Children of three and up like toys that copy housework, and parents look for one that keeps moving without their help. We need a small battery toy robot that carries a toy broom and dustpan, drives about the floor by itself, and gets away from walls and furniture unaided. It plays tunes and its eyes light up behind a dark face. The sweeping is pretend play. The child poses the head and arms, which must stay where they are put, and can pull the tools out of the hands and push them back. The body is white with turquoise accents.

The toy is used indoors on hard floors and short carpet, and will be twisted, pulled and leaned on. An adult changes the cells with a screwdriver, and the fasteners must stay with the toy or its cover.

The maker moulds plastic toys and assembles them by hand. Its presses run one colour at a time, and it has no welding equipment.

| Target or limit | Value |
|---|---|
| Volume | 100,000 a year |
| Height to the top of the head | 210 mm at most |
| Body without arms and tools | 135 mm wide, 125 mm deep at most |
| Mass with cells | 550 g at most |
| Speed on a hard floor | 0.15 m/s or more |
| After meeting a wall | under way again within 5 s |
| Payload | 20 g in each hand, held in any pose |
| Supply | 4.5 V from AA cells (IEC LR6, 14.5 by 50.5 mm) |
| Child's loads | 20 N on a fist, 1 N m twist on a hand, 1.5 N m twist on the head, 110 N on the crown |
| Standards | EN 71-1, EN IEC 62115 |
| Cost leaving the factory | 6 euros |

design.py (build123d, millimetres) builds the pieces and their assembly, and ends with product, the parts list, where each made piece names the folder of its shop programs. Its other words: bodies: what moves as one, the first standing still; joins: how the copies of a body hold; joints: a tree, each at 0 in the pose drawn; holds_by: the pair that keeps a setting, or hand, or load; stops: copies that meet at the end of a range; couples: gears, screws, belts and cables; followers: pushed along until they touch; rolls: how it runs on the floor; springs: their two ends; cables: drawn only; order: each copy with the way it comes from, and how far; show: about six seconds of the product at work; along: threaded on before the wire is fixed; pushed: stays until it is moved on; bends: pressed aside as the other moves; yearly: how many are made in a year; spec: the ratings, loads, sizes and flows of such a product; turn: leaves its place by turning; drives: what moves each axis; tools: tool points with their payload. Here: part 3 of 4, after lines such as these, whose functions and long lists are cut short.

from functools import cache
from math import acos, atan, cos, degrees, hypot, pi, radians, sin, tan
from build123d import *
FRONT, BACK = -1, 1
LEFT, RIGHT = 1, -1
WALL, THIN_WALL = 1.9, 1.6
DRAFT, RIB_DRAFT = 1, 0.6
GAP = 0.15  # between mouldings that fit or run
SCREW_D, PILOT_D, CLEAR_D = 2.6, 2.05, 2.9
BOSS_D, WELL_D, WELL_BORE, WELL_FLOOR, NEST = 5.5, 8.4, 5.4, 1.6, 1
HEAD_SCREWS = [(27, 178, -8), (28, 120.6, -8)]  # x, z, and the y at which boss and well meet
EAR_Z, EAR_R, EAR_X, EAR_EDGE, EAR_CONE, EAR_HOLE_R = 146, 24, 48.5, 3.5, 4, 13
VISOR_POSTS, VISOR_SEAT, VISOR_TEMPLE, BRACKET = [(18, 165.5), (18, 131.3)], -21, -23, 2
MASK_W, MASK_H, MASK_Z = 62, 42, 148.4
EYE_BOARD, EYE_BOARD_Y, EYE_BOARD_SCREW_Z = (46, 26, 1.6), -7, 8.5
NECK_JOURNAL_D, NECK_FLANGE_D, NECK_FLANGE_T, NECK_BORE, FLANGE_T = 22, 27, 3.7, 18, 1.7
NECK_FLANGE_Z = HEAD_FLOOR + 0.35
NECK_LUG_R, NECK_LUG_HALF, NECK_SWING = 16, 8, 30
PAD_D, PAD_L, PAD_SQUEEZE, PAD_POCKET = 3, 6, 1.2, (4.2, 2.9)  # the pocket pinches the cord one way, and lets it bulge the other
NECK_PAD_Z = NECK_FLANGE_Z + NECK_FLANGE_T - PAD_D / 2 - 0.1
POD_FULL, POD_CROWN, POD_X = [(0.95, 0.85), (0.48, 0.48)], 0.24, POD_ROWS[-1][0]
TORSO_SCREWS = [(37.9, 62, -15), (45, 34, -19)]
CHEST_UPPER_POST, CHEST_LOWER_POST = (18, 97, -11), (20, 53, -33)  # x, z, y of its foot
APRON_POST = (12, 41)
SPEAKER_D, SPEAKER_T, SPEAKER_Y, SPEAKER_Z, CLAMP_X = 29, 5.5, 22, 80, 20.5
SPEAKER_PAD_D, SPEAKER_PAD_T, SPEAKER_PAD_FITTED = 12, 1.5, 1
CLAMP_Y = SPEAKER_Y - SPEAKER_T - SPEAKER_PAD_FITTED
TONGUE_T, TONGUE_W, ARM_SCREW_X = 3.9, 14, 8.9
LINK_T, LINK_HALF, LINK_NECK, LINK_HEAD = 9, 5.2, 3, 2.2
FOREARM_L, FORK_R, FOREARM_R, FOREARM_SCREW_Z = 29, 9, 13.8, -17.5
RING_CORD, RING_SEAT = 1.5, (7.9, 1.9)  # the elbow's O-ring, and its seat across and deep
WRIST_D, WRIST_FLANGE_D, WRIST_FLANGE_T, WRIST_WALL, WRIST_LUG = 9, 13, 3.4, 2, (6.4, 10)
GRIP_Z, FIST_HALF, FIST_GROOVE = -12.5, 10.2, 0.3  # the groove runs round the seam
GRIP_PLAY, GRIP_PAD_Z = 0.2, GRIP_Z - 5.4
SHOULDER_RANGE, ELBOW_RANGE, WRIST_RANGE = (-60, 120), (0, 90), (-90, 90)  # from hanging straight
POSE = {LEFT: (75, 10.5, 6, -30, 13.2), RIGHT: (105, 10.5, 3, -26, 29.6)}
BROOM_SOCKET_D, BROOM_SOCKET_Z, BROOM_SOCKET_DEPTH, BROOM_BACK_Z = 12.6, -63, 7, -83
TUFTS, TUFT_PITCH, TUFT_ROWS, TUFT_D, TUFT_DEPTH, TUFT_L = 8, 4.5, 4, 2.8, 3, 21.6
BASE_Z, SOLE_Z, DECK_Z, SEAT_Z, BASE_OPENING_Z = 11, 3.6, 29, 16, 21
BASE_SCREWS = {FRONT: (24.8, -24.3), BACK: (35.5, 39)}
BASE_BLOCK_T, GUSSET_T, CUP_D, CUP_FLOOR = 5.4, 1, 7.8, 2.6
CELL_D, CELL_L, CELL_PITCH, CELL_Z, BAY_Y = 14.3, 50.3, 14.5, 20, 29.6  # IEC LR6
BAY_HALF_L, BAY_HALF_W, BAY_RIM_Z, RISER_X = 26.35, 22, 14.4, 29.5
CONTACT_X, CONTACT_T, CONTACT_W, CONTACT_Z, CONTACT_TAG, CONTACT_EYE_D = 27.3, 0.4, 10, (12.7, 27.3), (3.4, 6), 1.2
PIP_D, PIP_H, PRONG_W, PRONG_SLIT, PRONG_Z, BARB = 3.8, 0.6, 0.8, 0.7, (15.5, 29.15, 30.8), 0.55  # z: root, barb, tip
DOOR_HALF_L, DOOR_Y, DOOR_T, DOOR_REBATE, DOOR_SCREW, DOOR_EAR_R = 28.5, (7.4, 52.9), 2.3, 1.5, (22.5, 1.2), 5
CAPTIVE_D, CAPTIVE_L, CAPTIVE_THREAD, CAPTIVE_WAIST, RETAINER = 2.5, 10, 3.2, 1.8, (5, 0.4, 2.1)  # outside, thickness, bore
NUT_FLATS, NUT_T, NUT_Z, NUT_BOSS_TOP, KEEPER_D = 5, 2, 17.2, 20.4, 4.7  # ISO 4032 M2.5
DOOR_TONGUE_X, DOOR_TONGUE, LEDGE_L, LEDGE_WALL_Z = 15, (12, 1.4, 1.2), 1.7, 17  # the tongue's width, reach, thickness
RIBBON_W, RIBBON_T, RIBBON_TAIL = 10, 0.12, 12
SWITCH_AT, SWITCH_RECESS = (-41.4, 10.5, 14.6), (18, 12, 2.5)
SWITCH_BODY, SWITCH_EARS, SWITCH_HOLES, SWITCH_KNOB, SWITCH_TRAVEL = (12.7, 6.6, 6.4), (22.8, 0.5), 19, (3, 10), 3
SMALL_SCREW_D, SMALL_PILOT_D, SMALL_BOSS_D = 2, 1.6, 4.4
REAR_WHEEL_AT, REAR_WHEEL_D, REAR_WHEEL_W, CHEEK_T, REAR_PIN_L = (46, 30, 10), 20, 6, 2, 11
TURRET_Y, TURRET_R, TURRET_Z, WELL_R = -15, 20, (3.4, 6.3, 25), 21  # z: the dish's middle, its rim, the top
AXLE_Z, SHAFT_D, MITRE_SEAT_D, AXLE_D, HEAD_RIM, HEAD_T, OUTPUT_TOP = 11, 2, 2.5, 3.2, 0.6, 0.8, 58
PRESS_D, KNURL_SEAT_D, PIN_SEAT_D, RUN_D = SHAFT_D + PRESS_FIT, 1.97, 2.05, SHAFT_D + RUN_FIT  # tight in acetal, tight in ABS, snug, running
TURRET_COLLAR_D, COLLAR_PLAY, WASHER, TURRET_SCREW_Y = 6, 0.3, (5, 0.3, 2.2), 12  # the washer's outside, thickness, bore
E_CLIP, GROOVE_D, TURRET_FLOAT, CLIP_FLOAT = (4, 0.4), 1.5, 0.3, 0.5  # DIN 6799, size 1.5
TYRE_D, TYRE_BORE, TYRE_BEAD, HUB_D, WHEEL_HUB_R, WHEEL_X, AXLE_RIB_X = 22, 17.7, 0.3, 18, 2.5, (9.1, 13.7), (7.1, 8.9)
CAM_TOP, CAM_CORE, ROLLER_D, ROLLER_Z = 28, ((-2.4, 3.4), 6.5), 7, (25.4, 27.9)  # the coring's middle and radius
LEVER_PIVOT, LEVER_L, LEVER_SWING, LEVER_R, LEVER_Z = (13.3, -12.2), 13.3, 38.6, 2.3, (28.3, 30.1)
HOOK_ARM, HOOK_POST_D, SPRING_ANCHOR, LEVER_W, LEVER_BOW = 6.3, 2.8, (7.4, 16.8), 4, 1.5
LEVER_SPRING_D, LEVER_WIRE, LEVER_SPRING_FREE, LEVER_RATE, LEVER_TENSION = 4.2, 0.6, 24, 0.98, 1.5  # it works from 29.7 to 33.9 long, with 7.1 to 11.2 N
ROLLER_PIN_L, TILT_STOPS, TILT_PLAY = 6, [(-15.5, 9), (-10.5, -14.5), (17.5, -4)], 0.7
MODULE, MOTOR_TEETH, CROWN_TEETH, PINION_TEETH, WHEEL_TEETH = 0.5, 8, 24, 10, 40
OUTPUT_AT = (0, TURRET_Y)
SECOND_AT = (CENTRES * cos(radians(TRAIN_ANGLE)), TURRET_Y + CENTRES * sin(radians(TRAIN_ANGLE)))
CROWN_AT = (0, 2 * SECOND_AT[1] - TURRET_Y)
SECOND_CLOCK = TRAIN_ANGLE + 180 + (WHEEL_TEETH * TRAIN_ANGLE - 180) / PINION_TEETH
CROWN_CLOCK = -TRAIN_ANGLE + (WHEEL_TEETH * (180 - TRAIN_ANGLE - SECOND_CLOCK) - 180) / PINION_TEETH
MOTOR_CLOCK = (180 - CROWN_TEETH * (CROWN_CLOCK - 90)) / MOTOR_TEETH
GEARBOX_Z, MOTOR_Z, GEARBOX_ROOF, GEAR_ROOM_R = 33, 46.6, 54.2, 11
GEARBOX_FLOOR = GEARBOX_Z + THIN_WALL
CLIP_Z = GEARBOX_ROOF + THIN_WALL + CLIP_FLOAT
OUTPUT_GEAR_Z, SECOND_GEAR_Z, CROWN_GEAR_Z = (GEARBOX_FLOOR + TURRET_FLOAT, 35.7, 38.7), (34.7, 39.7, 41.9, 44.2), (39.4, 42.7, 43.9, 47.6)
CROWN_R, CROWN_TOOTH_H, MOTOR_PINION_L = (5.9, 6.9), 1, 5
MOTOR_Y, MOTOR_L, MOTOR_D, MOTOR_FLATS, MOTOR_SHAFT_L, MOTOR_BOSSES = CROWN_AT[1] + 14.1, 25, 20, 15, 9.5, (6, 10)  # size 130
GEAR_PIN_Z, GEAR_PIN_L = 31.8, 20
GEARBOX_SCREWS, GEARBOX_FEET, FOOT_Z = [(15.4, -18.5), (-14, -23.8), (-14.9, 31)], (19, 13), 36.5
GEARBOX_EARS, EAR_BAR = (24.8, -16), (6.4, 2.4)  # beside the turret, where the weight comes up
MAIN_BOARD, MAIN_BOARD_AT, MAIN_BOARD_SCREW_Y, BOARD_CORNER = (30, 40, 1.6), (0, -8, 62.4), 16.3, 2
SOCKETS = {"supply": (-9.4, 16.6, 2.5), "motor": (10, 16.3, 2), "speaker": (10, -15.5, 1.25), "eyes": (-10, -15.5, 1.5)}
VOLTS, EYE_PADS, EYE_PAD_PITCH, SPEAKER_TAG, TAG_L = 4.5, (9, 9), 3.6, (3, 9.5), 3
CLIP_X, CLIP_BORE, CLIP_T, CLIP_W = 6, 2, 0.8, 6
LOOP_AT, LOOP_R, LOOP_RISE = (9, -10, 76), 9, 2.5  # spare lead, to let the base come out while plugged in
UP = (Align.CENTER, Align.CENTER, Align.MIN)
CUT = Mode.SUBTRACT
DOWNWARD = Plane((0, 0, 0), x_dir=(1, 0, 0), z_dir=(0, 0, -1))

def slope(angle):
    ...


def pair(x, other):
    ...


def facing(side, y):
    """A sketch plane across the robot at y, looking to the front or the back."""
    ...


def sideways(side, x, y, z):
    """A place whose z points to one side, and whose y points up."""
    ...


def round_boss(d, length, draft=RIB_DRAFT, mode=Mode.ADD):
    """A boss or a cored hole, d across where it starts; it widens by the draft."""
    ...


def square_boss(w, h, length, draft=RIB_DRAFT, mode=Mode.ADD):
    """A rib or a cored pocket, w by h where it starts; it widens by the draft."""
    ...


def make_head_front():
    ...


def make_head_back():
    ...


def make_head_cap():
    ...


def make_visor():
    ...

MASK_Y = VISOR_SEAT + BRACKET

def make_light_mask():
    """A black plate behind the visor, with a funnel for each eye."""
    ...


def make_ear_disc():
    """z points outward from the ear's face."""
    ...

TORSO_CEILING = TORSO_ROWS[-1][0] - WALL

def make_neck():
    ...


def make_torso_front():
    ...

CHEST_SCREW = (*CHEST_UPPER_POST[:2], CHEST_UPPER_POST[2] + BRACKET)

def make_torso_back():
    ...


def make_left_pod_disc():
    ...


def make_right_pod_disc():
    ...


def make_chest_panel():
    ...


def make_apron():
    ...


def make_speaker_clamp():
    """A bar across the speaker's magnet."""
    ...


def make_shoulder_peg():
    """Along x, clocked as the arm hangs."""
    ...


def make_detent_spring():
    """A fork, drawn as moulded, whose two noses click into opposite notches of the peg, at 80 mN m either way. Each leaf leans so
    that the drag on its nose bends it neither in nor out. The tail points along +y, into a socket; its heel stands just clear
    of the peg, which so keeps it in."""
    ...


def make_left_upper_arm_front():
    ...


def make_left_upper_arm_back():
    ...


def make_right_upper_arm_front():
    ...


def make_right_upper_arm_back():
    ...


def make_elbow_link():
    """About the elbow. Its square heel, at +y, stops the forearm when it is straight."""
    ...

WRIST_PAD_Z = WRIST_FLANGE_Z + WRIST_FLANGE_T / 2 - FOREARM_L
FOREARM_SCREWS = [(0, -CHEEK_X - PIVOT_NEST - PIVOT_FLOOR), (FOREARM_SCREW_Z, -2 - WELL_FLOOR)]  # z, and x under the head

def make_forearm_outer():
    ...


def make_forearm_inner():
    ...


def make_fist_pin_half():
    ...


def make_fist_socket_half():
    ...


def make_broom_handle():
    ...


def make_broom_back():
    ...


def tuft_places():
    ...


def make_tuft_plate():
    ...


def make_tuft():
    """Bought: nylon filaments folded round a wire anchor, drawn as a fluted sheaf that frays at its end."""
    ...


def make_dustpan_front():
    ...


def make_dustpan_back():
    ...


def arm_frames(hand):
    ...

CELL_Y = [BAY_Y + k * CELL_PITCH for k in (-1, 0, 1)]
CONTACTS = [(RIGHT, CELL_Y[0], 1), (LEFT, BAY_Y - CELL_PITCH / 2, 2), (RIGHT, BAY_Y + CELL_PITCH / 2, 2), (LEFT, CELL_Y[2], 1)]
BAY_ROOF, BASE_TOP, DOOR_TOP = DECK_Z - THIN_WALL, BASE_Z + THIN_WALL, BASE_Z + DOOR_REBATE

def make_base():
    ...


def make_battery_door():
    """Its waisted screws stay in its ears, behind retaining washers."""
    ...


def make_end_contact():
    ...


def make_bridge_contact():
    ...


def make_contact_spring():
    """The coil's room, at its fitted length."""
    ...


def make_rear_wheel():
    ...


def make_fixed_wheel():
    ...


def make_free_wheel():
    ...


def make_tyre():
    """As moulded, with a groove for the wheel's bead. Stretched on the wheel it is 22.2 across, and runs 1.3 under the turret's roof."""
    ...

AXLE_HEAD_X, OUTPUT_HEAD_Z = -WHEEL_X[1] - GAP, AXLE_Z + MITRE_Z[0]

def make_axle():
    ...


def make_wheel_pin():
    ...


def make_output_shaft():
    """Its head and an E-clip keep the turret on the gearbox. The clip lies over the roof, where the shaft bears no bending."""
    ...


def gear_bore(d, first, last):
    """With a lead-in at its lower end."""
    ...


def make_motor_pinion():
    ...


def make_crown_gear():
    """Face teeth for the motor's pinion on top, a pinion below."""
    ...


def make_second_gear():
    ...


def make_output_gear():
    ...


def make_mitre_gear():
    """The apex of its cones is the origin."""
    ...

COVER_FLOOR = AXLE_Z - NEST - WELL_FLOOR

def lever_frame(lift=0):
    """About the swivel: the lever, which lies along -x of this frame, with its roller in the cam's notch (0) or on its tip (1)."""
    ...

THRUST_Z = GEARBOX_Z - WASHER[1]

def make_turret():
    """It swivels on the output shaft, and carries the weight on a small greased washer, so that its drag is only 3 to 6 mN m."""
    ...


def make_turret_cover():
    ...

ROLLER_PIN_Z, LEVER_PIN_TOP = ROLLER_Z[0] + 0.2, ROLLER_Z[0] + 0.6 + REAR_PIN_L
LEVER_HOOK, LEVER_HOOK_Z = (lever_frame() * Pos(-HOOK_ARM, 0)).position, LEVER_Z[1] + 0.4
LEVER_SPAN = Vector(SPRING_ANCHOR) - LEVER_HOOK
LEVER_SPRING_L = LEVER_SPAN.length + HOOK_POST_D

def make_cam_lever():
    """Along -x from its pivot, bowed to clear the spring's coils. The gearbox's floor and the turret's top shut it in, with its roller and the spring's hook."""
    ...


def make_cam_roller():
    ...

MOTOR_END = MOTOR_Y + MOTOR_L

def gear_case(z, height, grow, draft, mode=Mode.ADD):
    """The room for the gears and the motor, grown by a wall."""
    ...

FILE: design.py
def motor_cradle(way, height):
    """A bulkhead, and the seats for both bosses of a size 130 motor; way is 1 in the upper half."""
    with Locations(Plane((0, MOTOR_Y - 0.15 - THIN_WALL / 2, MOTOR_Z), x_dir=(1, 0, 0), z_dir=(0, 0, way))):
        square_boss(MOTOR_D + 1, THIN_WALL, height + 0.5)
    for y, d in zip((MOTOR_Y, MOTOR_END), MOTOR_BOSSES):
        with Locations((0, y, MOTOR_Z)):
            Cylinder(d / 2 + 0.05, 5, rotation=(90, 0, 0), mode=CUT)


def make_gearbox_lower():
    height, collar, stops = MOTOR_Z - GEARBOX_Z, LEVER_Z[0] + 0.2, TURRET_Z[2] + TILT_PLAY
    with BuildPart() as case:
        # The floor is also the lid of the turret's well
        with BuildSketch(Plane.XY.offset(GEARBOX_Z)):
            with Locations(OUTPUT_AT):
                Circle(WELL_R + THIN_WALL - 0.2)
            with Locations((0, GEARBOX_FEET[1])):
                SlotCenterToCenter(2 * GEARBOX_FEET[0], WELL_D + 2)
            with Locations((0, DOOR_SCREW[1])):
                SlotCenterToCenter(2 * DOOR_SCREW[0], KEEPER_D + 3)
        extrude(amount=THIN_WALL, taper=DRAFT)
        with BuildSketch(Plane.XY.offset(GEARBOX_Z)), Locations((0, GEARBOX_EARS[1])):
            SlotCenterToCenter(2 * GEARBOX_EARS[0], EAR_BAR[0])
        extrude(amount=EAR_BAR[1], taper=DRAFT)
        with Locations((0, 0, GEARBOX_Z)), Locations(*pair(*GEARBOX_EARS)):
            Cylinder(CLEAR_D / 2, EAR_BAR[1], align=UP, mode=CUT)
        gear_case(GEARBOX_Z, height, THIN_WALL + 0.3, -DRAFT)
        with Locations((0, 0, GEARBOX_Z)):
            with Locations(*GEARBOX_SCREWS):
                round_boss(CUP_D, height, -DRAFT)
            with Locations(*pair(*GEARBOX_FEET)):
                round_boss(WELL_D + 0.6, FOOT_Z + WELL_FLOOR - GEARBOX_Z, -DRAFT)
                round_boss(BOSS_D + 0.5, FOOT_Z - GEARBOX_Z, -DRAFT, CUT)
                Cylinder(CLEAR_D / 2, height, align=UP, mode=CUT)
        gear_case(GEARBOX_FLOOR, height, 0, DRAFT, CUT)
        with Locations((0, 0, MOTOR_Z)), Locations(*GEARBOX_SCREWS), Locations(DOWNWARD):
            round_boss(PILOT_D, MOTOR_Z - GEARBOX_FLOOR, -0.5, CUT)
        with Locations((0, MOTOR_Y + MOTOR_L / 2, GEARBOX_FLOOR)), GridLocations(0, MOTOR_L - 10, 1, 2):
            square_boss(MOTOR_D - 8, 1.2, MOTOR_Z - MOTOR_FLATS / 2 - 0.05 - GEARBOX_FLOOR, -DRAFT)
        motor_cradle(-1, MOTOR_Z - GEARBOX_FLOOR)
        # Tubes reach down into the base and keep the door's nuts in their pockets
        with Locations((0, 0, NUT_Z + NUT_T + 0.2)), Locations(*pair(*DOOR_SCREW)):
            round_boss(KEEPER_D, GEARBOX_Z - NUT_Z - NUT_T - 0.2)
            round_boss(CLEAR_D, GEARBOX_FLOOR - NUT_Z - NUT_T, -RIB_DRAFT, CUT)
        with Locations(OUTPUT_AT):
            # A collar and four posts stand clear of the turret, and save its shaft when it is forced; one post anchors the spring
            with Locations((0, 0, collar)):
                round_boss(TURRET_COLLAR_D + 3.4, GEARBOX_Z - collar)
                round_boss(TURRET_COLLAR_D + 2 * COLLAR_PLAY + 0.1, GEARBOX_Z - collar, -RIB_DRAFT, CUT)
                Cone(TURRET_COLLAR_D / 2 + COLLAR_PLAY + 0.35, TURRET_COLLAR_D / 2 + COLLAR_PLAY, 0.4, align=UP, mode=CUT)
            gear_bore(RUN_D, GEARBOX_Z, GEARBOX_FLOOR)
            with Locations((0, 0, stops)), Locations(*TILT_STOPS, SPRING_ANCHOR):
                round_boss(HOOK_POST_D - 0.1, GEARBOX_Z - stops)
            # The lever's pin, which is the same as a rear wheel's, is pressed down to its head
            with Locations((*LEVER_PIVOT, LEVER_PIN_TOP)), Locations(DOWNWARD):
                round_boss(2 * WHEEL_HUB_R, LEVER_PIN_TOP - GEARBOX_FLOOR, DRAFT)
                gear_bore(KNURL_SEAT_D, 0, LEVER_PIN_TOP - GEARBOX_Z)
        # Bosses of the gear pins
        with Locations((*CROWN_AT, GEARBOX_FLOOR)):
            round_boss(SHAFT_D + 2, CROWN_GEAR_Z[0] - 0.1 - GEARBOX_FLOOR, -DRAFT)
        with Locations(SECOND_AT, CROWN_AT):
            with Locations((0, 0, GEAR_PIN_Z - 1)):
                Cylinder(WHEEL_HUB_R, GEARBOX_Z - GEAR_PIN_Z + 1, align=UP)
            with Locations((0, 0, GEAR_PIN_Z)):
                round_boss(PIN_SEAT_D - 0.04, 10, mode=CUT)
    return case.part


BOARD_POSTS = [(MAIN_BOARD_AT[0], MAIN_BOARD_AT[1] + way * MAIN_BOARD_SCREW_Y) for way in (1, -1)]
MOTOR_TAGS = [(x, y, MOTOR_Z + MOTOR_FLATS / 2) for x, y in pair(3.5, MOTOR_END - 2.5)]


def make_gearbox_upper():
    height, roof = GEARBOX_ROOF - MOTOR_Z, GEARBOX_ROOF + THIN_WALL
    with BuildPart() as case:
        gear_case(MOTOR_Z, height + THIN_WALL, THIN_WALL + 0.1, -DRAFT)
        with Locations((0, 0, MOTOR_Z)), Locations(*GEARBOX_SCREWS):
            Cylinder(CUP_D / 2 + 0.3, BRACKET, align=UP)
            Cylinder(CLEAR_D / 2, BRACKET, align=UP, mode=CUT)
        gear_case(MOTOR_Z, height, 0.18, -DRAFT, CUT)
        motor_cradle(1, height)
        # Bosses hold the upper ends of the pins, and the output shaft, which passes through the roof
        pin_top = GEAR_PIN_Z + GEAR_PIN_L
        for place, z, top, bore in ((SECOND_AT, SECOND_GEAR_Z[3] + GAP, pin_top, PIN_SEAT_D), (CROWN_AT, CROWN_GEAR_Z[3] + GAP, pin_top, PIN_SEAT_D),
                                    (OUTPUT_AT, SECOND_GEAR_Z[3], roof, RUN_D)):
            with Locations((*place, z)):
                round_boss(SHAFT_D + 2.2, GEARBOX_ROOF - z, DRAFT)
                Cone(RUN_D / 2 + 0.3, RUN_D / 2 - 0.1, 0.4, align=UP, mode=CUT)
            with Locations((*place, top + 0.2)), Locations(DOWNWARD):
                round_boss(bore - 0.04, top + 0.2 - z, mode=CUT)
        with Locations((0, 0, MAIN_BOARD_AT[2])), Locations(*BOARD_POSTS), Locations(DOWNWARD):
            round_boss(BOSS_D, MAIN_BOARD_AT[2] - roof)
            round_boss(PILOT_D, MAIN_BOARD_AT[2] - roof, -0.5, CUT)
        with Locations((0, MOTOR_TAGS[0][1], roof)):
            Box(12, 4, 2 * THIN_WALL + 0.1, mode=CUT)
    return case.part


# ---------------------------------------------------------------- Boards

def bare_board(size, holes):
    with BuildPart() as board:
        with BuildSketch():
            RectangleRounded(*size[:2], BOARD_CORNER)
            with Locations(*holes):
                Circle(CLEAR_D / 2, mode=CUT)
        extrude(amount=size[2])
    return board.part


MAIN_BOARD_HOLES = [(0, MAIN_BOARD_SCREW_Y), (0, -MAIN_BOARD_SCREW_Y)]
EYE_BOARD_HOLES = [(0, EYE_BOARD_SCREW_Z), (0, -EYE_BOARD_SCREW_Z)]


def make_main_board():
    return bare_board(MAIN_BOARD, MAIN_BOARD_HOLES)


def make_eye_board():
    return bare_board(EYE_BOARD, EYE_BOARD_HOLES)


# ---------------------------------------------------------------- Bought parts

def turned(*profile):
    with BuildPart() as part:
        with BuildSketch(Plane.XZ):
            Polygon(*profile, align=None)
        revolve(axis=Axis.Z)
    return part.part

def make_screw(d, length, head_d, head_h, point):
    """A pan head with a cross recess."""
    tip_r = 0.1 * d if point > 0.5 else d / 2 - point
    with BuildPart() as screw:
        add(turned((0, -length), (tip_r, -length), (d / 2, point - length), (d / 2, 0), (head_d / 2, 0), (head_d / 2, 0.55 * head_h),
                   (0.33 * head_d, head_h), (0, head_h)))
        with Locations((0, 0, head_h)), PolarLocations(0, 2, angular_range=180):
            Box(0.52 * head_d, 0.2 * d, head_h, mode=CUT)
    return screw.part


def make_captive_screw():
    with BuildPart() as screw:
        add(make_screw(CAPTIVE_D, CAPTIVE_L, 5, 2.1, 0.3))
        with Locations(DOWNWARD):
            Cylinder(CAPTIVE_D, CAPTIVE_L - CAPTIVE_THREAD, align=UP, mode=CUT)
            Cylinder(CAPTIVE_WAIST / 2, CAPTIVE_L - CAPTIVE_THREAD, align=UP)
    return screw.part


def make_nut():
    with BuildPart() as nut:
        with BuildSketch():
            RegularPolygon(NUT_FLATS / 2, 6, major_radius=False)
        extrude(amount=NUT_T)
        add(turned((CAPTIVE_D / 2, 0), (NUT_FLATS / 2, 0), (NUT_FLATS / 2 + 0.5, 0.4), (NUT_FLATS / 2 + 0.5, NUT_T - 0.4), (NUT_FLATS / 2, NUT_T),
                   (CAPTIVE_D / 2, NUT_T)), mode=Mode.INTERSECT)
    return nut.part


def make_e_clip():
    """It opens toward +x."""
    with BuildPart() as clip:
        with BuildSketch():
            Circle(E_CLIP[0] / 2)
            Circle(GROOVE_D / 2, mode=CUT)
            Rectangle(E_CLIP[0], 0.85 * GROOVE_D, align=(Align.MIN, Align.CENTER), mode=CUT)
        extrude(amount=E_CLIP[1])
    return clip.part


def make_elbow_ring():
    """At its free size. Squeezed by a fifth between pivot and link, it holds the elbow with 60 mN m."""
    with BuildPart() as ring:
        Torus((BOSS_D + RING_CORD) / 2, RING_CORD / 2)
    return ring.part


def make_ribbon():
    """Stuck to the bay's rear wall, it lies over the cells and is folded under the first; a pull lifts them out."""
    def wall(way, z):
        return BAY_Y + way * (BAY_HALF_W - (z - BASE_Z) * slope(RIB_DRAFT) - RIBBON_T / 2), z

    top, bottom = BAY_ROOF - RIBBON_T / 2, DOOR_TOP + RIBBON_T
    with BuildPart() as ribbon:
        with BuildSketch(Plane.YZ):
            with BuildLine():
                FilletPolyline(wall(BACK, LEDGE_WALL_Z), wall(BACK, top), wall(FRONT, top), wall(FRONT, bottom),
                               (wall(FRONT, bottom)[0] + RIBBON_TAIL, bottom), radius=1)
                offset(amount=RIBBON_T / 2)
            make_face()
        extrude(amount=RIBBON_W / 2, both=True)
    return ribbon.part


def make_lever_spring():
    """At its fitted length, from the inside of one hook to that of the other; the coils are drawn as a tube."""
    bore = LEVER_SPRING_D - 2 * LEVER_WIRE
    with BuildPart() as spring, Locations((0, 0, LEVER_SPRING_L / 2)):
        coils = LEVER_SPRING_L - 2 * bore
        Cylinder(LEVER_SPRING_D / 2, coils)
        Cylinder(bore / 2, coils - 2 * LEVER_WIRE, mode=CUT)
        with Locations(*((0, 0, end * (coils + bore) / 2) for end in (1, -1))):
            Torus((bore + LEVER_WIRE) / 2, LEVER_WIRE / 2, rotation=(90, 0, 0))
    return spring.part


def make_dowel(length):
    r = SHAFT_D / 2
    return turned((0, 0), (r - 0.2, 0), (r, 0.2), (r, length - 0.2), (r - 0.2, length), (0, length))


def make_soft_pad(d, thickness, bore=0):
    """A pad or washer at its free size, about z = 0."""
    return turned((bore / 2, -thickness / 2), (d / 2, -thickness / 2), (d / 2, thickness / 2), (bore / 2, thickness / 2))


def make_cell():
    r, shoulder = CELL_D / 2, CELL_L - 1.2
    return turned((0, 0), (r - 0.4, 0), (r, 0.5), (r, shoulder - 0.5), (r - 0.4, shoulder), (2.55, shoulder), (2.55, CELL_L), (0, CELL_L))


def make_motor_case():
    """Size 130: its face on z = 0, its body below, its tags on the flat at +y."""
    with BuildPart() as case:
        with BuildSketch():
            Circle(MOTOR_D / 2)
            Rectangle(MOTOR_D + 1, MOTOR_FLATS, mode=Mode.INTERSECT)
        extrude(amount=-MOTOR_L)
        Cylinder(MOTOR_BOSSES[0] / 2, 1.6, align=UP)
        with Locations((0, 0, -MOTOR_L - 2)):
            Cylinder(MOTOR_BOSSES[1] / 2, 2, align=UP)
        with Locations(*((x, MOTOR_FLATS / 2, MOTOR_Y - y) for x, y, _ in MOTOR_TAGS)):
            Box(1.8, 2 * TAG_L, 0.4)
        with Locations((0, 0, -MOTOR_L - 1)):
            Cylinder(SHAFT_D / 2 + 0.03, MOTOR_L + 3, align=UP, mode=CUT)
    return case.part


def make_motor_rotor():
    return turned((0, -MOTOR_L - 0.9), (SHAFT_D / 2, -MOTOR_L - 0.9), (SHAFT_D / 2, MOTOR_SHAFT_L), (0, MOTOR_SHAFT_L))


def make_speaker():
    """Its rim's face on z = 0, its magnet on top."""
    r = SPEAKER_D / 2
    with BuildPart() as speaker:
        add(turned((0, 0.6), (r - 1.5, 0.6), (r - 1.5, 0), (r, 0), (r, 2.2), (r - 4, 3), (7, 3), (7, SPEAKER_T), (0, SPEAKER_T)))
        with Locations(*((x, y, 2) for x, y in pair(*SPEAKER_TAG))):
            Box(2, 2, 1.6, align=UP)
    return speaker.part


def make_motor_capacitor():
    """A ceramic disc; its leads lie on the motor's tags."""
    reach = MOTOR_TAGS[0][0]
    with BuildPart() as capacitor:
        with Locations((0, 0, 4.6)):
            Cylinder(2, 1.8, rotation=(90, 0, 0))
        fillet(capacitor.edges().filter_by(GeomType.CIRCLE), 0.5)
        with BuildSketch(Plane.XZ):
            with BuildLine():
                Polyline((-reach, 0), (-reach, 2.2), (0, 4.4), (reach, 2.2), (reach, 0))
                offset(amount=0.22)
            make_face()
        extrude(amount=0.2, both=True)
    return capacitor.part


def make_cable_clip():
    """A P-clip: its foot on z = 0, about the screw; the leads run along y."""
    with BuildPart() as clip:
        with BuildSketch(Plane.XZ):
            with Locations((-CLIP_W / 2, 0)):
                Rectangle(CLIP_X + CLIP_W / 2, 2 * CLIP_T, align=(Align.MIN, Align.MIN))
            with Locations((CLIP_X, CLIP_BORE / 2 + CLIP_T)):
                Circle(CLIP_BORE / 2 + CLIP_T)
                Circle(CLIP_BORE / 2, mode=CUT)
        extrude(amount=CLIP_W / 2, both=True)
        Cylinder(CLEAR_D / 2, 4 * CLIP_T + 1, mode=CUT)
    return clip.part


def make_switch_body():
    """An eared slide switch, its face on z = 0, its three tags on top; it slides along x."""
    knob = SWITCH_KNOB[0]
    with BuildPart() as body:
        with BuildSketch():
            RectangleRounded(SWITCH_EARS[0], SWITCH_BODY[1], 1)
            with GridLocations(SWITCH_HOLES, 0, 2, 1):
                Circle(SMALL_SCREW_D / 2 + 0.1, mode=CUT)
        extrude(amount=SWITCH_EARS[1])
        Box(*SWITCH_BODY, align=UP)
        with GridLocations(SWITCH_TRAVEL, 0, 3, 1):
            Box(0.4, 1.6, SWITCH_BODY[2] + TAG_L, align=UP)
        Box(knob + SWITCH_TRAVEL + 0.04, knob + 0.1, 1, align=UP, mode=CUT)
        with Locations((0, 0, 0.6)):
            Box(knob + SWITCH_TRAVEL + 3, knob + 1.1, 2.1, align=UP, mode=CUT)
    return body.part


def make_switch_knob():
    side, length = SWITCH_KNOB
    with BuildPart() as knob:
        with Locations((0, 0, 0.65)):
            Box(side + 2, side + 1, 2, align=UP)
            with Locations(DOWNWARD):
                Box(side, side, length + 0.65, align=UP)
    return knob.part


# ---------------------------------------------------------------- Places

HANDS = (LEFT, RIGHT)
ARMS = [arm_frames(hand) for hand in HANDS]
DUSTPAN, BROOM = (arm["tool"] for arm in ARMS)
CELL_WAYS = (RIGHT, LEFT, RIGHT)  # where each cell's plus points
APEX = (*OUTPUT_AT, AXLE_Z)
MOTOR = Plane((0, MOTOR_Y, MOTOR_Z), x_dir=(1, 0, 0), z_dir=(0, -1, 0)).location
SPEAKER = facing(FRONT, SPEAKER_Y).location * Pos(0, SPEAKER_Z)
EYES = facing(FRONT, EYE_BOARD_Y + EYE_BOARD[2]).location * Pos(0, MASK_Z)
SWITCH = Pos(*SWITCH_AT)
LEVER = Pos(*OUTPUT_AT) * lever_frame()
LEVER_SPRING = Pos(*OUTPUT_AT, LEVER_HOOK_Z) * Plane(LEVER_HOOK, x_dir=Vector(0, 0, 1).cross(LEVER_SPAN), z_dir=LEVER_SPAN).offset(-HOOK_POST_D / 2).location
UPSIDE_DOWN = Rot(180, 0, 0)
CLAMP_FACE = facing(FRONT, CLAMP_Y - BRACKET).location * Pos(0, SPEAKER_Z)
CLIPS = [EYES * Pos(*EYE_BOARD_HOLES[1]) * UPSIDE_DOWN, CLAMP_FACE * Pos(CLAMP_X, 0) * Rot(0, 0, 180)]


def across(side, y, x, z):
    """Both places of a pair of screws whose heads look to one side."""
    return [facing(side, y).location * Pos(*spot) for spot in pair(x, z)]


if __name__ == "__main__":
    screw, long_screw, arm_screw = (make_screw(SCREW_D, length, 4.9, 2.16, 2.08) for length in (8, 10, 12))
    door_screw, nut, switch_screw, clip = make_captive_screw(), make_nut(), make_screw(SMALL_SCREW_D, 5, 3.8, 1.66, 1.6), make_cable_clip()
    ear_disc, peg, detent_spring, link = make_ear_disc(), make_shoulder_peg(), make_detent_spring(), make_elbow_link()
    forearm_outer, forearm_inner = make_forearm_outer(), make_forearm_inner()
    pin_half, socket_half, tuft = make_fist_pin_half(), make_fist_socket_half(), make_tuft()
    pad, elbow_ring = make_soft_pad(PAD_D, PAD_L), make_elbow_ring()
    end_contact, bridge_contact, contact_spring, cell = make_end_contact(), make_bridge_contact(), make_contact_spring(), make_cell()
    rear_wheel, wheel_pin, gear_pin = make_rear_wheel(), make_wheel_pin(), make_dowel(GEAR_PIN_L)
    mitre_gear, tyre, retainer = make_mitre_gear(), make_tyre(), make_soft_pad(*RETAINER)
    assembly = Compound(children=[
        Location() * make_torso_front(),  # Torso front-1
        Location() * make_torso_back(),  # Torso back-1
        *[place * screw for x, z, y in TORSO_SCREWS for place in across(BACK, y + WELL_FLOOR, x, z)],  # Torso screw
        Location() * make_chest_panel(),  # Chest panel-1
        Location() * make_apron(),  # Apron-1
        *[place * long_screw for place in across(BACK, CHEST_SCREW[2] + WELL_FLOOR, *CHEST_SCREW[:2])],  # Chest screw
        *[place * screw for post in (CHEST_LOWER_POST[:2], APRON_POST) for place in across(BACK, CHEST_LOWER_POST[2] + BRACKET, *post)],  # Panel screw
        sideways(LEFT, POD_X, 0, 0) * make_left_pod_disc(),  # Left pod disc-1
        sideways(RIGHT, -POD_X, 0, 0) * make_right_pod_disc(),  # Right pod disc-1
        SPEAKER * make_speaker(),  # Speaker-1
        SPEAKER * Pos(0, 0, SPEAKER_T + SPEAKER_PAD_FITTED / 2) * make_soft_pad(SPEAKER_PAD_D, SPEAKER_PAD_T),  # Speaker pad-1
        CLAMP_FACE * Pos(0, 0, -BRACKET) * make_speaker_clamp(),  # Speaker clamp-1
        CLAMP_FACE * Pos(-CLAMP_X, 0) * screw,  # Clamp screw-1
        Location() * make_neck(),  # Neck-1
        *[facing(side, 0).location * Pos(0, NECK_PAD_Z, (NECK_FLANGE_D + PAD_L - PAD_SQUEEZE) / 2) * pad for side in (FRONT, BACK)],  # Neck pad
        Location() * make_head_front(),  # Head front-1
        Location() * make_head_back(),  # Head back-1
        *[place * screw for x, z, y in HEAD_SCREWS for place in across(BACK, y + WELL_FLOOR, x, z)],  # Head screw
        Location() * make_head_cap(),  # Head cap-1
        *[sideways(hand, hand * EAR_X, 0, EAR_Z) * ear_disc for hand in HANDS],  # Ear disc
        Location() * make_visor(),  # Visor-1
        Location() * make_light_mask(),  # Light mask-1
        *[place * long_screw for post in VISOR_POSTS for place in across(BACK, MASK_Y + THIN_WALL, *post)],  # Visor screw
        EYES * make_eye_board(),  # Eye board-1
        EYES * Pos(*EYE_BOARD_HOLES[0]) * UPSIDE_DOWN * screw,  # Eye board screw-1
        *[place * clip for place in CLIPS],  # Cable clip
        *[place * Pos(0, 0, 2 * CLIP_T) * long_screw for place in CLIPS],  # Clip screw
        *[arm["upper"] * Rot(90 - 90 * hand, 0, 0) * peg for hand, arm in zip(HANDS, ARMS)],  # Shoulder peg
        *[arm["shoulder"] * Rot(90 - 90 * hand, 0, 0) * detent_spring for hand, arm in zip(HANDS, ARMS)],  # Detent spring
        ARMS[0]["upper"] * make_left_upper_arm_front(),  # Left upper arm front-1
        ARMS[0]["upper"] * make_left_upper_arm_back(),  # Left upper arm back-1
        ARMS[1]["upper"] * make_right_upper_arm_front(),  # Right upper arm front-1
        ARMS[1]["upper"] * make_right_upper_arm_back(),  # Right upper arm back-1
        *[arm["upper"] * Pos(ARM_SCREW_X, 0, 0) * facing(hand, hand * (TONGUE_T / 2 + WELL_FLOOR)).location * arm_screw for hand, arm in zip(HANDS, ARMS)],  # Arm screw
        *[arm["elbow"] * Rot(0, 0, 90 - 90 * hand) * link for hand, arm in zip(HANDS, ARMS)],  # Elbow link
        *[arm["forearm"] * forearm_outer for arm in ARMS],  # Forearm outer
        *[arm["forearm"] * forearm_inner for arm in ARMS],  # Forearm inner
        *[arm["elbow"] * sideways(LEFT, RING_SEAT[1] - (LINK_T + RING_CORD) / 2, 0, 0) * elbow_ring for arm in ARMS],  # Elbow ring
        *[arm["forearm"] * sideways(RIGHT, FOREARM_SCREWS[0][1], 0, 0) * arm_screw for arm in ARMS],  # Elbow screw
        *[arm["forearm"] * sideways(RIGHT, FOREARM_SCREWS[1][1], 0, FOREARM_SCREW_Z) * screw for arm in ARMS],  # Forearm screw
        *[arm["fist"] * pin_half for arm in ARMS],  # Fist pin half
        *[arm["fist"] * socket_half for arm in ARMS],  # Fist socket half
        *[arm["fist"] * Pos(0, 0, GRIP_PAD_Z) * Rot(90, 0, 0) * pad for arm in ARMS],  # Grip pad
        *[arm["forearm"] * sideways(RIGHT, (PAD_SQUEEZE - WRIST_FLANGE_D - PAD_L) / 2, 0, WRIST_PAD_Z) * pad for arm in ARMS],  # Wrist pad
        DUSTPAN * make_dustpan_front(),  # Dustpan front-1
        DUSTPAN * make_dustpan_back(),  # Dustpan back-1
        BROOM * make_broom_handle(),  # Broom handle-1
        BROOM * make_broom_back(),  # Broom back-1
        BROOM * make_tuft_plate(),  # Tuft plate-1
        *[BROOM * Pos(0, 0, BROOM_BACK_Z) * place * tuft for place in tuft_places()],  # Tuft
        Location() * make_base(),  # Base-1
        *[Pos(x, y, SEAT_Z - CUP_FLOOR) * UPSIDE_DOWN * screw for place in BASE_SCREWS.values() for x, y in pair(*place)],  # Base screw
        *[sideways(side, side * CONTACT_X, y, 0) * end_contact for side, y, cells in CONTACTS if cells == 1],  # End contact
        *[sideways(side, side * CONTACT_X, y, 0) * bridge_contact for side, y, cells in CONTACTS if cells == 2],  # Bridge contact
        *[sideways(way, -way * CONTACT_X, y, CELL_Z) * contact_spring for way, y in zip(CELL_WAYS, CELL_Y)],  # Contact spring
        *[sideways(way, way * (CONTACT_X - PIP_H - CELL_L), y, CELL_Z) * cell for way, y in zip(CELL_WAYS, CELL_Y)],  # Cell
        Location() * make_battery_door(),  # Battery door-1
        Location() * make_ribbon(),  # Cell ribbon-1
        *[Pos(*place, NUT_Z) * nut for place in pair(*DOOR_SCREW)],  # Door nut
        *[Pos(*place, DOOR_TOP - DOOR_T) * UPSIDE_DOWN * door_screw for place in pair(*DOOR_SCREW)],  # Door screw
        *[Pos(*place, DOOR_TOP + RETAINER[1] / 2) * retainer for place in pair(*DOOR_SCREW)],  # Retaining washer
        SWITCH * make_switch_body(),  # Switch body-1
        SWITCH * Pos(-SWITCH_TRAVEL / 2, 0, 0) * make_switch_knob(),  # Switch knob-1
        *[SWITCH * Pos(*place, SWITCH_EARS[1]) * switch_screw for place in pair(SWITCH_HOLES / 2, 0)],  # Switch screw
        *[sideways(hand, hand * REAR_WHEEL_AT[0], *REAR_WHEEL_AT[1:]) * rear_wheel for hand in HANDS],  # Rear wheel
        *[sideways(-hand, hand * (REAR_WHEEL_AT[0] + (REAR_WHEEL_W + 0.5) / 2 + CHEEK_T), *REAR_WHEEL_AT[1:]) * wheel_pin for hand in HANDS],  # Wheel pin
        Location() * make_gearbox_lower(),  # Gearbox lower-1
        Location() * make_gearbox_upper(),  # Gearbox upper-1
        *[Pos(*place, MOTOR_Z + BRACKET) * screw for place in GEARBOX_SCREWS],  # Gearbox screw
        *[Pos(*place, FOOT_Z + WELL_FLOOR) * screw for place in pair(*GEARBOX_FEET)],  # Foot screw
        *[Pos(*place, GEARBOX_Z + EAR_BAR[1]) * screw for place in pair(*GEARBOX_EARS)],  # Gearbox ear screw
        *[Pos(*place, GEAR_PIN_Z) * gear_pin for place in (SECOND_AT, CROWN_AT)],  # Gear pin
        MOTOR * make_motor_case(),  # Motor case-1
        MOTOR * make_motor_rotor(),  # Motor rotor-1
        Pos(0, MOTOR_TAGS[0][1] + 0.4, MOTOR_TAGS[0][2] + TAG_L - 1) * make_motor_capacitor(),  # Motor capacitor-1
        MOTOR * Pos(0, 0, MOTOR_SHAFT_L - MOTOR_PINION_L) * Rot(0, 0, MOTOR_CLOCK) * make_motor_pinion(),  # Motor pinion-1
        Pos(*CROWN_AT) * Rot(0, 0, CROWN_CLOCK) * make_crown_gear(),  # Crown gear-1
        Pos(*SECOND_AT) * Rot(0, 0, SECOND_CLOCK) * make_second_gear(),  # Second gear-1
        Pos(*OUTPUT_AT) * make_output_gear(),  # Output gear-1
        Pos(*OUTPUT_AT, OUTPUT_HEAD_Z) * make_output_shaft(),  # Output shaft-1
        Pos(*OUTPUT_AT, CLIP_Z) * make_e_clip(),  # Output clip-1
        Pos(*APEX) * mitre_gear,  # Mitre gear-1
        sideways(LEFT, *APEX) * mitre_gear,  # Mitre gear-2
        Pos(*OUTPUT_AT, THRUST_Z + WASHER[1] / 2) * make_soft_pad(*WASHER),  # Thrust washer-1
        LEVER * make_cam_lever(),  # Cam lever-1
        LEVER * Pos(0, 0, LEVER_PIN_TOP) * UPSIDE_DOWN * wheel_pin,  # Lever pin-1
        LEVER * Pos(-LEVER_L, 0) * make_cam_roller(),  # Cam roller-1
        LEVER * Pos(-LEVER_L, 0, ROLLER_PIN_Z) * make_dowel(ROLLER_PIN_L),  # Roller pin-1
        LEVER_SPRING * make_lever_spring(),  # Lever spring-1
        Pos(*OUTPUT_AT) * make_turret(),  # Turret-1
        Pos(*OUTPUT_AT) * make_turret_cover(),  # Turret cover-1
        *[Pos(0, TURRET_Y + way * TURRET_SCREW_Y, COVER_FLOOR) * UPSIDE_DOWN * screw for way in (1, -1)],  # Turret screw
        sideways(LEFT, AXLE_HEAD_X, TURRET_Y, AXLE_Z) * make_axle(),  # Axle-1
        sideways(LEFT, sum(WHEEL_X) / 2, TURRET_Y, AXLE_Z) * make_fixed_wheel(),  # Fixed wheel-1
        sideways(RIGHT, -sum(WHEEL_X) / 2, TURRET_Y, AXLE_Z) * make_free_wheel(),  # Free wheel-1
        *[sideways(hand, hand * sum(WHEEL_X) / 2, TURRET_Y, AXLE_Z) * tyre for hand in HANDS],  # Tyre
        Pos(*MAIN_BOARD_AT) * make_main_board(),  # Main board-1
        *[Pos(*place, MAIN_BOARD_AT[2] + MAIN_BOARD[2]) * screw for place in BOARD_POSTS],  # Board screw
    ])


# ---------------------------------------------------------------- Product

WHITE, TURQUOISE, GREY, BLACK, NATURAL = "#f4f4f2 plastic", "#45bcc8 plastic", "#3f424d plastic", "#0b0c10 plastic", "#ebe7da plastic"
POM = "acetal (POM)"
MOTOR_NAME = "brushed DC motor size 130 with knurled shaft, 4.5 V, 0.6 mN m at 8000 rpm, 0.3 A"
SWITCH_NAME = "miniature slide switch SPDT, ears at 19, silver contacts, 10 mm knob, 30 V 3 A"
UPWARD, BELOW, BEHIND, AHEAD, LEFTWARD, RIGHTWARD = [0, 0, 1], [0, 0, -1], [0, 1, 0], [0, -1, 0], [1, 0, 0], [-1, 0, 0]
SIDES = {LEFT: "left", RIGHT: "right"}
TOOLS = {LEFT: "dustpan", RIGHT: "broom"}
TOOL_ASIDE, TOOL_LOW, ARM_LOW = -60, 8, 60  # wrist, handle and shoulder as they are set for the tools to clear the body
RUN, SWIVEL, SWIVEL_RATIO = 540, 150, 1 + sum(WHEEL_X) / TYRE_D


def made(material, finish, *names, **more):
    return {name: {"folder": name.lower().replace(" ", "_"), "material": material, "finish": finish, **more} for name in names}


def bought(what, *names, **more):
    return {name: {"bought": what, **more} for name in names}


def copies(name, count):
    return [f"{name}-{n}" for n in range(1, count + 1)]


def point(frame, x=0, y=0, z=0):
    return list((frame * Pos(x, y, z)).position)


def way(frame, x, y, z):
    return list((frame * Pos(x, y, z)).position - frame.position)


def put(what, coming_from=None, travel=20):
    step = {"put": [what] if isinstance(what, str) else what}
    return {**step, "from": coming_from, "travel": travel} if coming_from else step


def group(name, *steps):
    return {"group": name, "steps": list(steps)}


def hinge(name, on, at, axis, **more):
    return {"name": name, "type": "hinge", "on": on, "moves": name, "at": list(at), "axis": axis, **more}


def arm_product(hand, n):
    """One arm's bodies, joints, stops and steps of assembly."""
    side, arm, (swing, bend, twist, _, rise) = SIDES[hand], ARMS[n - 1], POSE[hand]
    front, back = f"{side.title()} upper arm front-1", f"{side.title()} upper arm back-1"
    peg, link, outer, inner = f"Shoulder peg-{n}", f"Elbow link-{n}", f"Forearm outer-{n}", f"Forearm inner-{n}"
    pin_half, socket_half, ring, brake, pad = (f"{name}-{n}" for name in ("Fist pin half", "Fist socket half", "Elbow ring", "Wrist pad", "Grip pad"))
    screws, handle = [f"Elbow screw-{n}", f"Forearm screw-{n}"], "Dustpan front-1" if hand == LEFT else "Broom handle-1"
    shoulder, elbow, wrist = f"{side} shoulder", f"{side} elbow", f"{side} wrist"
    spans = {shoulder: [end - swing for end in SHOULDER_RANGE], elbow: [end - bend for end in ELBOW_RANGE], wrist: [end - twist for end in WRIST_RANGE]}
    tool_aside = {wrist: TOOL_ASIDE, f"{TOOLS[hand]}.slide": rise - TOOL_LOW}
    inward, rearward = way(arm["forearm"], -1, 0, 0), way(arm["upper"], 0, hand, 0)
    return {
        "bodies": {shoulder: [peg, front, back, f"Arm screw-{n}", link, ring], elbow: [outer, inner, brake, *screws], wrist: [pin_half, socket_half, pad]},
        "joints": [
            hinge(shoulder, "frame", point(arm["shoulder"]), way(arm["shoulder"], -hand, 0, 0), range=spans[shoulder],
                  holds_by=[f"Detent spring-{n}", peg], after=tool_aside),
            hinge(elbow, shoulder, point(arm["elbow"]), way(arm["elbow"], -hand, 0, 0), range=spans[elbow], holds_by=[ring, outer],
                 after={**tool_aside, shoulder: ARM_LOW - swing}),
            hinge(wrist, elbow, point(arm["fist"]), way(arm["fist"], 0, 0, hand), range=spans[wrist], holds_by=[brake, pin_half]),
            {"name": TOOLS[hand], "type": "turn-slide", "on": wrist, "moves": TOOLS[hand], "at": point(arm["tool"]), "axis": way(arm["tool"], 0, 0, -1),
             "range": [0, 50], "comes_out": True, "holds_by": [pad, handle], "after": {wrist: TOOL_ASIDE}}],
        "stops": [{"joint": joint, "at": end, "between": between} for joint, pairs in
                  ((shoulder, [[peg, "Torso back-1"]] * 2), (elbow, [[link, outer]] * 2), (wrist, [[half, inner] for half in (pin_half, socket_half)[::hand]]))
                  for end, between in zip(spans[joint], pairs)],
        "order": [
            group(f"{side} fist", put(pin_half), put(pad, way(arm["fist"], 0, 1, 0)), put(socket_half, way(arm["fist"], 0, 1, 0))),
            group(f"{side} inner half", put(inner), put(brake, way(arm["forearm"], 1, 0, 0))),
            group(f"{side} forearm", put(outer), put(link, inward), put(ring, inward), put(f"@{side} fist", inward, 30),
                  put(f"@{side} inner half", inward, 30), put(screws, inward, 25)),
            group(f"{side} arm", put(front), put(f"@{side} forearm", rearward, 40), put(peg, rearward, 30), put(back, rearward, 30),
                  put(f"Arm screw-{n}", rearward, 25))]}


def socket(name, pin):
    """Where a lead leaves its plug on the main board."""
    x, y, pitch = SOCKETS[name]
    return [MAIN_BOARD_AT[0] + x + (pin - 1.5) * pitch, MAIN_BOARD_AT[1] + y, MAIN_BOARD_AT[2] + MAIN_BOARD[2] + 6]


def lead(colour, d, *through):
    return {"d": d, "finish": f"{colour} plastic", "through": [[body, list(at), list(heading)] for body, at, heading in through]}


def tag(side, y):
    return side * (CONTACT_X + CONTACT_T / 2), y, CONTACT_Z[1] + CONTACT_TAG[1]


def switch_tag(n):
    return point(SWITCH, n * SWITCH_TRAVEL, 0, SWITCH_BODY[2] + TAG_L)


def spare_loop(hand, pin):
    """One turn of spare lead over the main board."""
    x, y, z = LOOP_AT
    turns = [radians(90 * k) for k in range(5)]
    return [("frame", (hand * (x + LOOP_R * cos(a)), y + LOOP_R * sin(a), z + pin + k * LOOP_RISE), (-hand * sin(a), cos(a), 0.15))
            for k, a in enumerate(turns)]


def through_clip(body, clip, pin):
    return [(body, point(clip, CLIP_X + pin - 1.5, end * CLIP_W / 2, CLIP_BORE / 2 + CLIP_T), UPWARD) for end in (1, -1)]


POLES = ((1, "red"), (2, "black"))
LIMBS = [arm_product(hand, n) for n, hand in enumerate(HANDS, 1)]

product = {
    "name": "Sweeping toy robot",
    "yearly": 100000,
    "pieces": {
        **made("ABS", WHITE, "Torso front", "Torso back", "Apron", "Neck", "Head front", "Head back", "Head cap", "Left upper arm front",
               "Left upper arm back", "Right upper arm front", "Right upper arm back", "Forearm outer", "Forearm inner", "Speaker clamp", "Base",
               "Battery door", "Rear wheel", "Gearbox lower", "Gearbox upper", "Turret", "Turret cover", "Fixed wheel", "Free wheel"),
        **made("ABS", TURQUOISE, "Chest panel", "Left pod disc", "Right pod disc", "Ear disc", "Dustpan front", "Dustpan back", "Broom handle",
               "Broom back", "Tuft plate"),
        **made("ABS", GREY, "Elbow link", "Fist pin half", "Fist socket half"),
        **made("ABS", BLACK, "Light mask"),
        **made("PC", BLACK, "Visor"),
        **made(POM, WHITE, "Shoulder peg"),
        **made(POM, NATURAL, "Detent spring", flexible=True),
        **made(POM, NATURAL, "Motor pinion", "Crown gear", "Second gear", "Output gear", "Mitre gear", "Cam lever", "Cam roller"),
        **made("TPE 40 Shore A", "#2b2b2e plastic", "Tyre"),
        **made("cold-heading steel C10C", "nickel", "Axle", "Output shaft", "Wheel pin"),
        **made("cold-heading steel C10C", "nickel", "Lever pin", folder="wheel_pin"),
        **made("phosphor bronze", "nickel", "End contact", "Bridge contact"),
        **made("spring steel", "nickel", "Contact spring"),
        **made("FR4", "green", "Main board", "Eye board"),
        **bought("TAPPING 2.6x8", "Torso screw", "Panel screw", "Clamp screw", "Head screw", "Eye board screw", "Forearm screw",
                 "Base screw", "Gearbox screw", "Foot screw", "Gearbox ear screw", "Turret screw", "Board screw"),
        **bought("TAPPING 2.6x10", "Chest screw", "Visor screw", "Clip screw"),
        **bought("TAPPING 2.6x12", "Arm screw", "Elbow screw"),
        **bought("TAPPING 2x5", "Switch screw"),
        **bought("captive pan head screw M2.5x10, with waisted shank", "Door screw", finish="zinc steel", material="steel", grams=0.5,
                 threads=[{"male": True, "d": CAPTIVE_D, "pitch": 0.45, "from": [0, 0, CAPTIVE_THREAD - CAPTIVE_L], "to": [0, 0, -CAPTIVE_L]}]),
        **bought("nylon retaining washer for M2.5", "Retaining washer", finish=NATURAL, material="PA6", grams=0.01, flexible=True),
        **bought("ISO4032 M2.5", "Door nut"),
        **bought(f"ISO2338 2x{GEAR_PIN_L}", "Gear pin"),
        **bought(f"ISO2338 2x{ROLLER_PIN_L}", "Roller pin"),
        **bought(f"stock tension spring with hooks, wire {LEVER_WIRE}, outside {LEVER_SPRING_D}, free length {LEVER_SPRING_FREE}, {LEVER_RATE} N/mm, "
                 f"initial tension {LEVER_TENSION} N", "Lever spring", finish="steel", material="steel", grams=0.8),
        **bought(f"DIN6799 {GROOVE_D}", "Output clip"),
        **bought("NYLON M2", "Thrust washer"),
        **bought(f"ORING {BOSS_D}x{RING_CORD}", "Elbow ring"),
        **bought(f"polyester ribbon {RIBBON_W} mm, with a self-adhesive end", "Cell ribbon", finish="red fabric", material="fabric", grams=0.08, flexible=True),
        **bought(f"EVA foam pad {SPEAKER_PAD_D}x{SPEAKER_PAD_T}, self-adhesive", "Speaker pad", finish="black foam", material="foam", grams=0.02),
        **bought(f"silicone rubber cord {PAD_D} mm, 50 Shore A, cut to {PAD_L}", "Grip pad", "Wrist pad", "Neck pad",
                 finish="grey rubber", material="silicone", grams=0.05),
        **bought("CELL AA", "Cell"),
        **bought("ceramic capacitor 100 nF 50 V with tinned copper leads", "Motor capacitor", finish="#c8893a plastic", material="copper", grams=0.1),
        **bought("nylon cable clamp (P-clip) 2 mm", "Cable clip", finish=NATURAL, material="PA6", grams=0.1),
        **bought("tuft of nylon bristles 0.2 with wire anchor", "Tuft", finish="white plastic", material="PA6", grams=0.08),
        **bought("speaker 29 mm, 8 ohm 0.25 W", "Speaker", finish="zinc steel", material="steel", grams=5),
        **bought(MOTOR_NAME, "Motor case", finish="zinc steel", material="steel", grams=15),
        **bought(MOTOR_NAME, "Motor rotor", finish="steel", material="steel", grams=0.9),
        **bought(SWITCH_NAME, "Switch body", finish="nickel", material="steel", grams=1.8),
        **bought(SWITCH_NAME, "Switch knob", finish=BLACK, material="acetal", grams=0.1)},

    "bodies": {
        "frame": ["Base-1"],
        "neck": ["Head front-1", "Head back-1", "Head cap-1", "Visor-1", "Light mask-1", "Eye board-1", *copies("Ear disc", 2),
                 *copies("Head screw", 4), *copies("Visor screw", 4), "Eye board screw-1", "Cable clip-1", "Clip screw-1", *copies("Neck pad", 2)],
        **LIMBS[0]["bodies"], **LIMBS[1]["bodies"],
        "dustpan": ["Dustpan front-1", "Dustpan back-1"],
        "broom": ["Broom handle-1", "Broom back-1", "Tuft plate-1", *copies("Tuft", 2 * TUFTS)],
        "turret": ["Turret-1", "Turret cover-1", *copies("Turret screw", 2)],
        "axle": ["Axle-1", "Mitre gear-2", "Fixed wheel-1", "Tyre-1"],
        "free wheel": ["Free wheel-1", "Tyre-2"],
        "output": ["Output shaft-1", "Mitre gear-1", "Output gear-1", "Output clip-1"],
        "cam lever": ["Cam lever-1", "Roller pin-1"], "cam roller": ["Cam roller-1"],
        "second gear": ["Second gear-1"], "crown gear": ["Crown gear-1"], "motor": ["Motor rotor-1", "Motor pinion-1"],
        "left rear wheel": ["Rear wheel-1"], "right rear wheel": ["Rear wheel-2"], "switch": ["Switch knob-1"]},
    "joins": [
        *([f"Fist pin half-{n}", f"Fist socket half-{n}", "glue"] for n in (1, 2)),
        ["Dustpan front-1", "Dustpan back-1", "glue"], ["Broom handle-1", "Broom back-1", "glue"], ["Tuft plate-1", "Broom back-1", "glue"],
        ["Speaker pad-1", "Speaker-1", "glue"], ["Cell ribbon-1", "Base-1", "glue"],
        *([tuft, "Tuft plate-1", "press"] for tuft in copies("Tuft", 2 * TUFTS)),
        *([piece, "Base-1", "snap"] for piece in (*copies("End contact", 2), *copies("Bridge contact", 2))),
        *([pin, "Base-1", "press"] for pin in copies("Wheel pin", 2)),
        ["Lever pin-1", "Gearbox lower-1", "press"], ["Roller pin-1", "Cam lever-1", "press"], ["Output clip-1", "Output shaft-1", "snap"],
        ["Contact spring-1", "Bridge contact-1", "solder"], ["Contact spring-2", "Bridge contact-2", "solder"], ["Contact spring-3", "End contact-2", "solder"],
        *([spring, "Torso back-1", "press"] for spring in copies("Detent spring", 2)),
        ["Motor capacitor-1", "Motor case-1", "solder"],
        ["Motor pinion-1", "Motor rotor-1", "press"], ["Output gear-1", "Output shaft-1", "press"], ["Mitre gear-1", "Output shaft-1", "press"],
        ["Mitre gear-2", "Axle-1", "press"], ["Fixed wheel-1", "Axle-1", "press"], ["Tyre-1", "Fixed wheel-1", "press"], ["Tyre-2", "Free wheel-1", "press"]],
    "joints": [
        hinge("neck", "frame", (0, 0, NECK_FLANGE_Z), UPWARD, range=[-NECK_SWING, NECK_SWING], holds_by=["Neck pad-1", "Neck-1"]),
        *LIMBS[0]["joints"], *LIMBS[1]["joints"],
        hinge("turret", "frame", APEX, UPWARD),
        hinge("cam lever", "frame", point(LEVER, z=LEVER_Z[0]), UPWARD, range=[-1, LEVER_SWING + 1]),
        hinge("cam roller", "cam lever", point(LEVER, -LEVER_L, 0, ROLLER_Z[0]), UPWARD),
        hinge("axle", "turret", APEX, LEFTWARD),
        hinge("free wheel", "turret", APEX, LEFTWARD),
        hinge("output", "frame", APEX, UPWARD),
        hinge("second gear", "frame", (*SECOND_AT, GEARBOX_FLOOR), UPWARD),
        hinge("crown gear", "frame", (*CROWN_AT, GEARBOX_FLOOR), UPWARD),
        hinge("motor", "frame", point(MOTOR), BEHIND),
        *(hinge(f"{SIDES[hand]} rear wheel", "frame", (hand * REAR_WHEEL_AT[0], *REAR_WHEEL_AT[1:]), LEFTWARD) for hand in HANDS),
        {"name": "switch", "type": "slide", "on": "frame", "moves": "switch", "at": point(SWITCH), "axis": LEFTWARD, "range": [0, SWITCH_TRAVEL],
         "holds_by": ["Switch knob-1", "Switch body-1"]}],
    "stops": [
        *({"joint": "neck", "at": end, "between": ["Neck-1", "Head front-1"]} for end in (-NECK_SWING, NECK_SWING)),
        *LIMBS[0]["stops"], *LIMBS[1]["stops"],
        *({"joint": "switch", "at": end, "between": ["Switch knob-1", "Switch body-1"]} for end in (0, SWITCH_TRAVEL))],
    "bends": [[f"Detent spring-{n}", f"Shoulder peg-{n}"] for n in (1, 2)],
    # The mitre pair, 1 to 1, is a differential: its teeth turn the axle by what the output turns more than the turret, so it has no one ratio.
    # The cam holds the turret straight as it rolls. At a wall the turret has to climb the cam before the tyre slips, even where raised arms
    # meet the wall and take weight off the tyre, until the robot backs off and turns; the cam then brings it home.
    "followers": [{"joint": "cam lever", "between": ["Cam roller-1", "Turret-1"], "toward": -1},
                  {"joint": "axle", "between": ["Mitre gear-2", "Mitre gear-1"], "pushed": True}],
    "springs": [{"copy": "Lever spring-1", "from": ["cam lever", point(LEVER_SPRING)], "to": ["frame", point(LEVER_SPRING, z=LEVER_SPRING_L)]}],
    "couples": [
        {"follows": "second gear", "drive": "output", "ratio": -WHEEL_TEETH / PINION_TEETH, "between": ["Second gear-1", "Output gear-1"]},
        {"follows": "crown gear", "drive": "second gear", "ratio": -WHEEL_TEETH / PINION_TEETH, "between": ["Crown gear-1", "Second gear-1"]},
        {"follows": "motor", "drive": "crown gear", "ratio": CROWN_TEETH / MOTOR_TEETH, "between": ["Motor pinion-1", "Crown gear-1"]}],
    # 0.6 mN m and 8000 rpm through 48 to 1 at 60%, 1.4 mN m at stall on the cells; the output shaft turns at 167 rpm, in greased holes
    "drives": [{"joint": "output", "by": ["Motor case-1", "Motor rotor-1"], "rated": 0.017, "peak": 0.04, "speed": 1000}],
    "rolls": {"along": AHEAD, "wheels": [["axle", "Tyre-1"], ["free wheel", "Tyre-2"], ["left rear wheel", "Rear wheel-1"], ["right rear wheel", "Rear wheel-2"]],
              "driven_by": "axle"},
    "tools": [{"on": f"Fist pin half-{n}", "at": point(arm["fist"], z=GRIP_Z), "payload_kg": 0.02} for n, arm in enumerate(ARMS, 1)],
    # One rail: 4.5 V from three AA cells, 0.4 A running and 1 A at most, through the 3 A slide switch (which stops everything)
    # to socket J1, the resettable fuse F1 (holds 0.75 A) and the reverse-polarity guard Q3.
    # Motor: its own resettable fuse F2, Q1 with flyback diode D1, socket J2, 26 AWG pair; the controller ramps it up in 0.6 s. It takes
    # 0.17 A rolling and 0.23 A at a wall. Held, with 1.5 ohm of cells, fuses and leads before its 3.75, it takes 0.85 A, or 0.7 A on
    # half-spent cells; F2 holds 0.3 A and trips at 0.6, so that no more than 1.35 W can stay in the winding.
    # Speaker: Q2 and 20 ohm, socket J3, 28 AWG pair, 0.16 A and 0.2 W at most.
    # Eye lamps: Q4, socket J4, 28 AWG pair through the neck, 16 mA. There is no sensor, brake or encoder.
    "cables": [
        lead("red", 1.2, ("frame", tag(RIGHT, CELL_Y[0]), UPWARD), ("frame", (-33, 13.5, 39), RIGHTWARD), ("frame", (-38, 11, 32), BELOW),
             ("frame", switch_tag(1), BELOW)),
        lead("red", 1.2, ("frame", switch_tag(0), UPWARD), ("frame", (-40, 6, 33), (0.3, -0.3, 1)), ("frame", (-30, 3, 50), (0.3, 0, 1)),
             ("frame", (-19, 4, 74), (0.7, 0.3, 0.4)), ("frame", socket("supply", 1), BELOW)),
        lead("black", 1.2, ("frame", tag(LEFT, CELL_Y[2]), UPWARD), ("frame", (19, 24, 58), (-0.3, -0.7, 0.5)), ("frame", (15, 14.5, 68), (-0.4, -0.6, 0.7)),
             ("frame", (0, 8, 75), RIGHTWARD),
             ("frame", socket("supply", 2), BELOW)),
        *(lead(colour, 1.2, ("frame", socket("motor", pin), UPWARD), ("frame", (7 + 2 * pin, 14.5, 68), (0, 0.4, -1)),
               ("frame", (7 + 2 * pin, 24, 60), BEHIND), ("frame", (*MOTOR_TAGS[2 - pin][:2], MOTOR_TAGS[0][2] + TAG_L), BELOW)) for pin, colour in POLES),
        *(lead(colour, 0.9, ("frame", socket("speaker", pin), UPWARD), *spare_loop(LEFT, pin), ("frame", (18 - pin, 4, 75), (-0.2, 1, -0.5)),
               *through_clip("frame", CLIPS[1], pin), ("frame", (9, 10, 89 + pin), RIGHTWARD),
               ("frame", point(SPEAKER, (3 - 2 * pin) * SPEAKER_TAG[0], SPEAKER_TAG[1], 3.6), BEHIND)) for pin, colour in POLES),
        *(lead(colour, 0.9, ("frame", socket("eyes", pin), UPWARD), *spare_loop(RIGHT, pin), ("frame", (-10, 4, 89 + pin), LEFTWARD),
               ("frame", (2 * pin - 3, 0, TORSO_CEILING - 6), UPWARD), ("frame", (2 * pin - 3, 0, NECK_FLANGE_Z + 2), UPWARD),
               ("neck", (2 + pin, 6, 127), (0.2, 0, 1)), *through_clip("neck", CLIPS[0], pin),
               ("neck", point(EYES, EYE_PADS[0] + EYE_PAD_PITCH * (pin - 1.5), EYE_PADS[1] - 4, -6), UPWARD),
               ("neck", point(EYES, EYE_PADS[0] + EYE_PAD_PITCH * (pin - 1.5), EYE_PADS[1]), AHEAD)) for pin, colour in POLES)],
    "order": [
        group("free wheel", put("Free wheel-1"), put("Tyre-2", RIGHTWARD, 10)),
        group("fixed wheel", put("Fixed wheel-1"), put("Tyre-1", LEFTWARD, 10)),
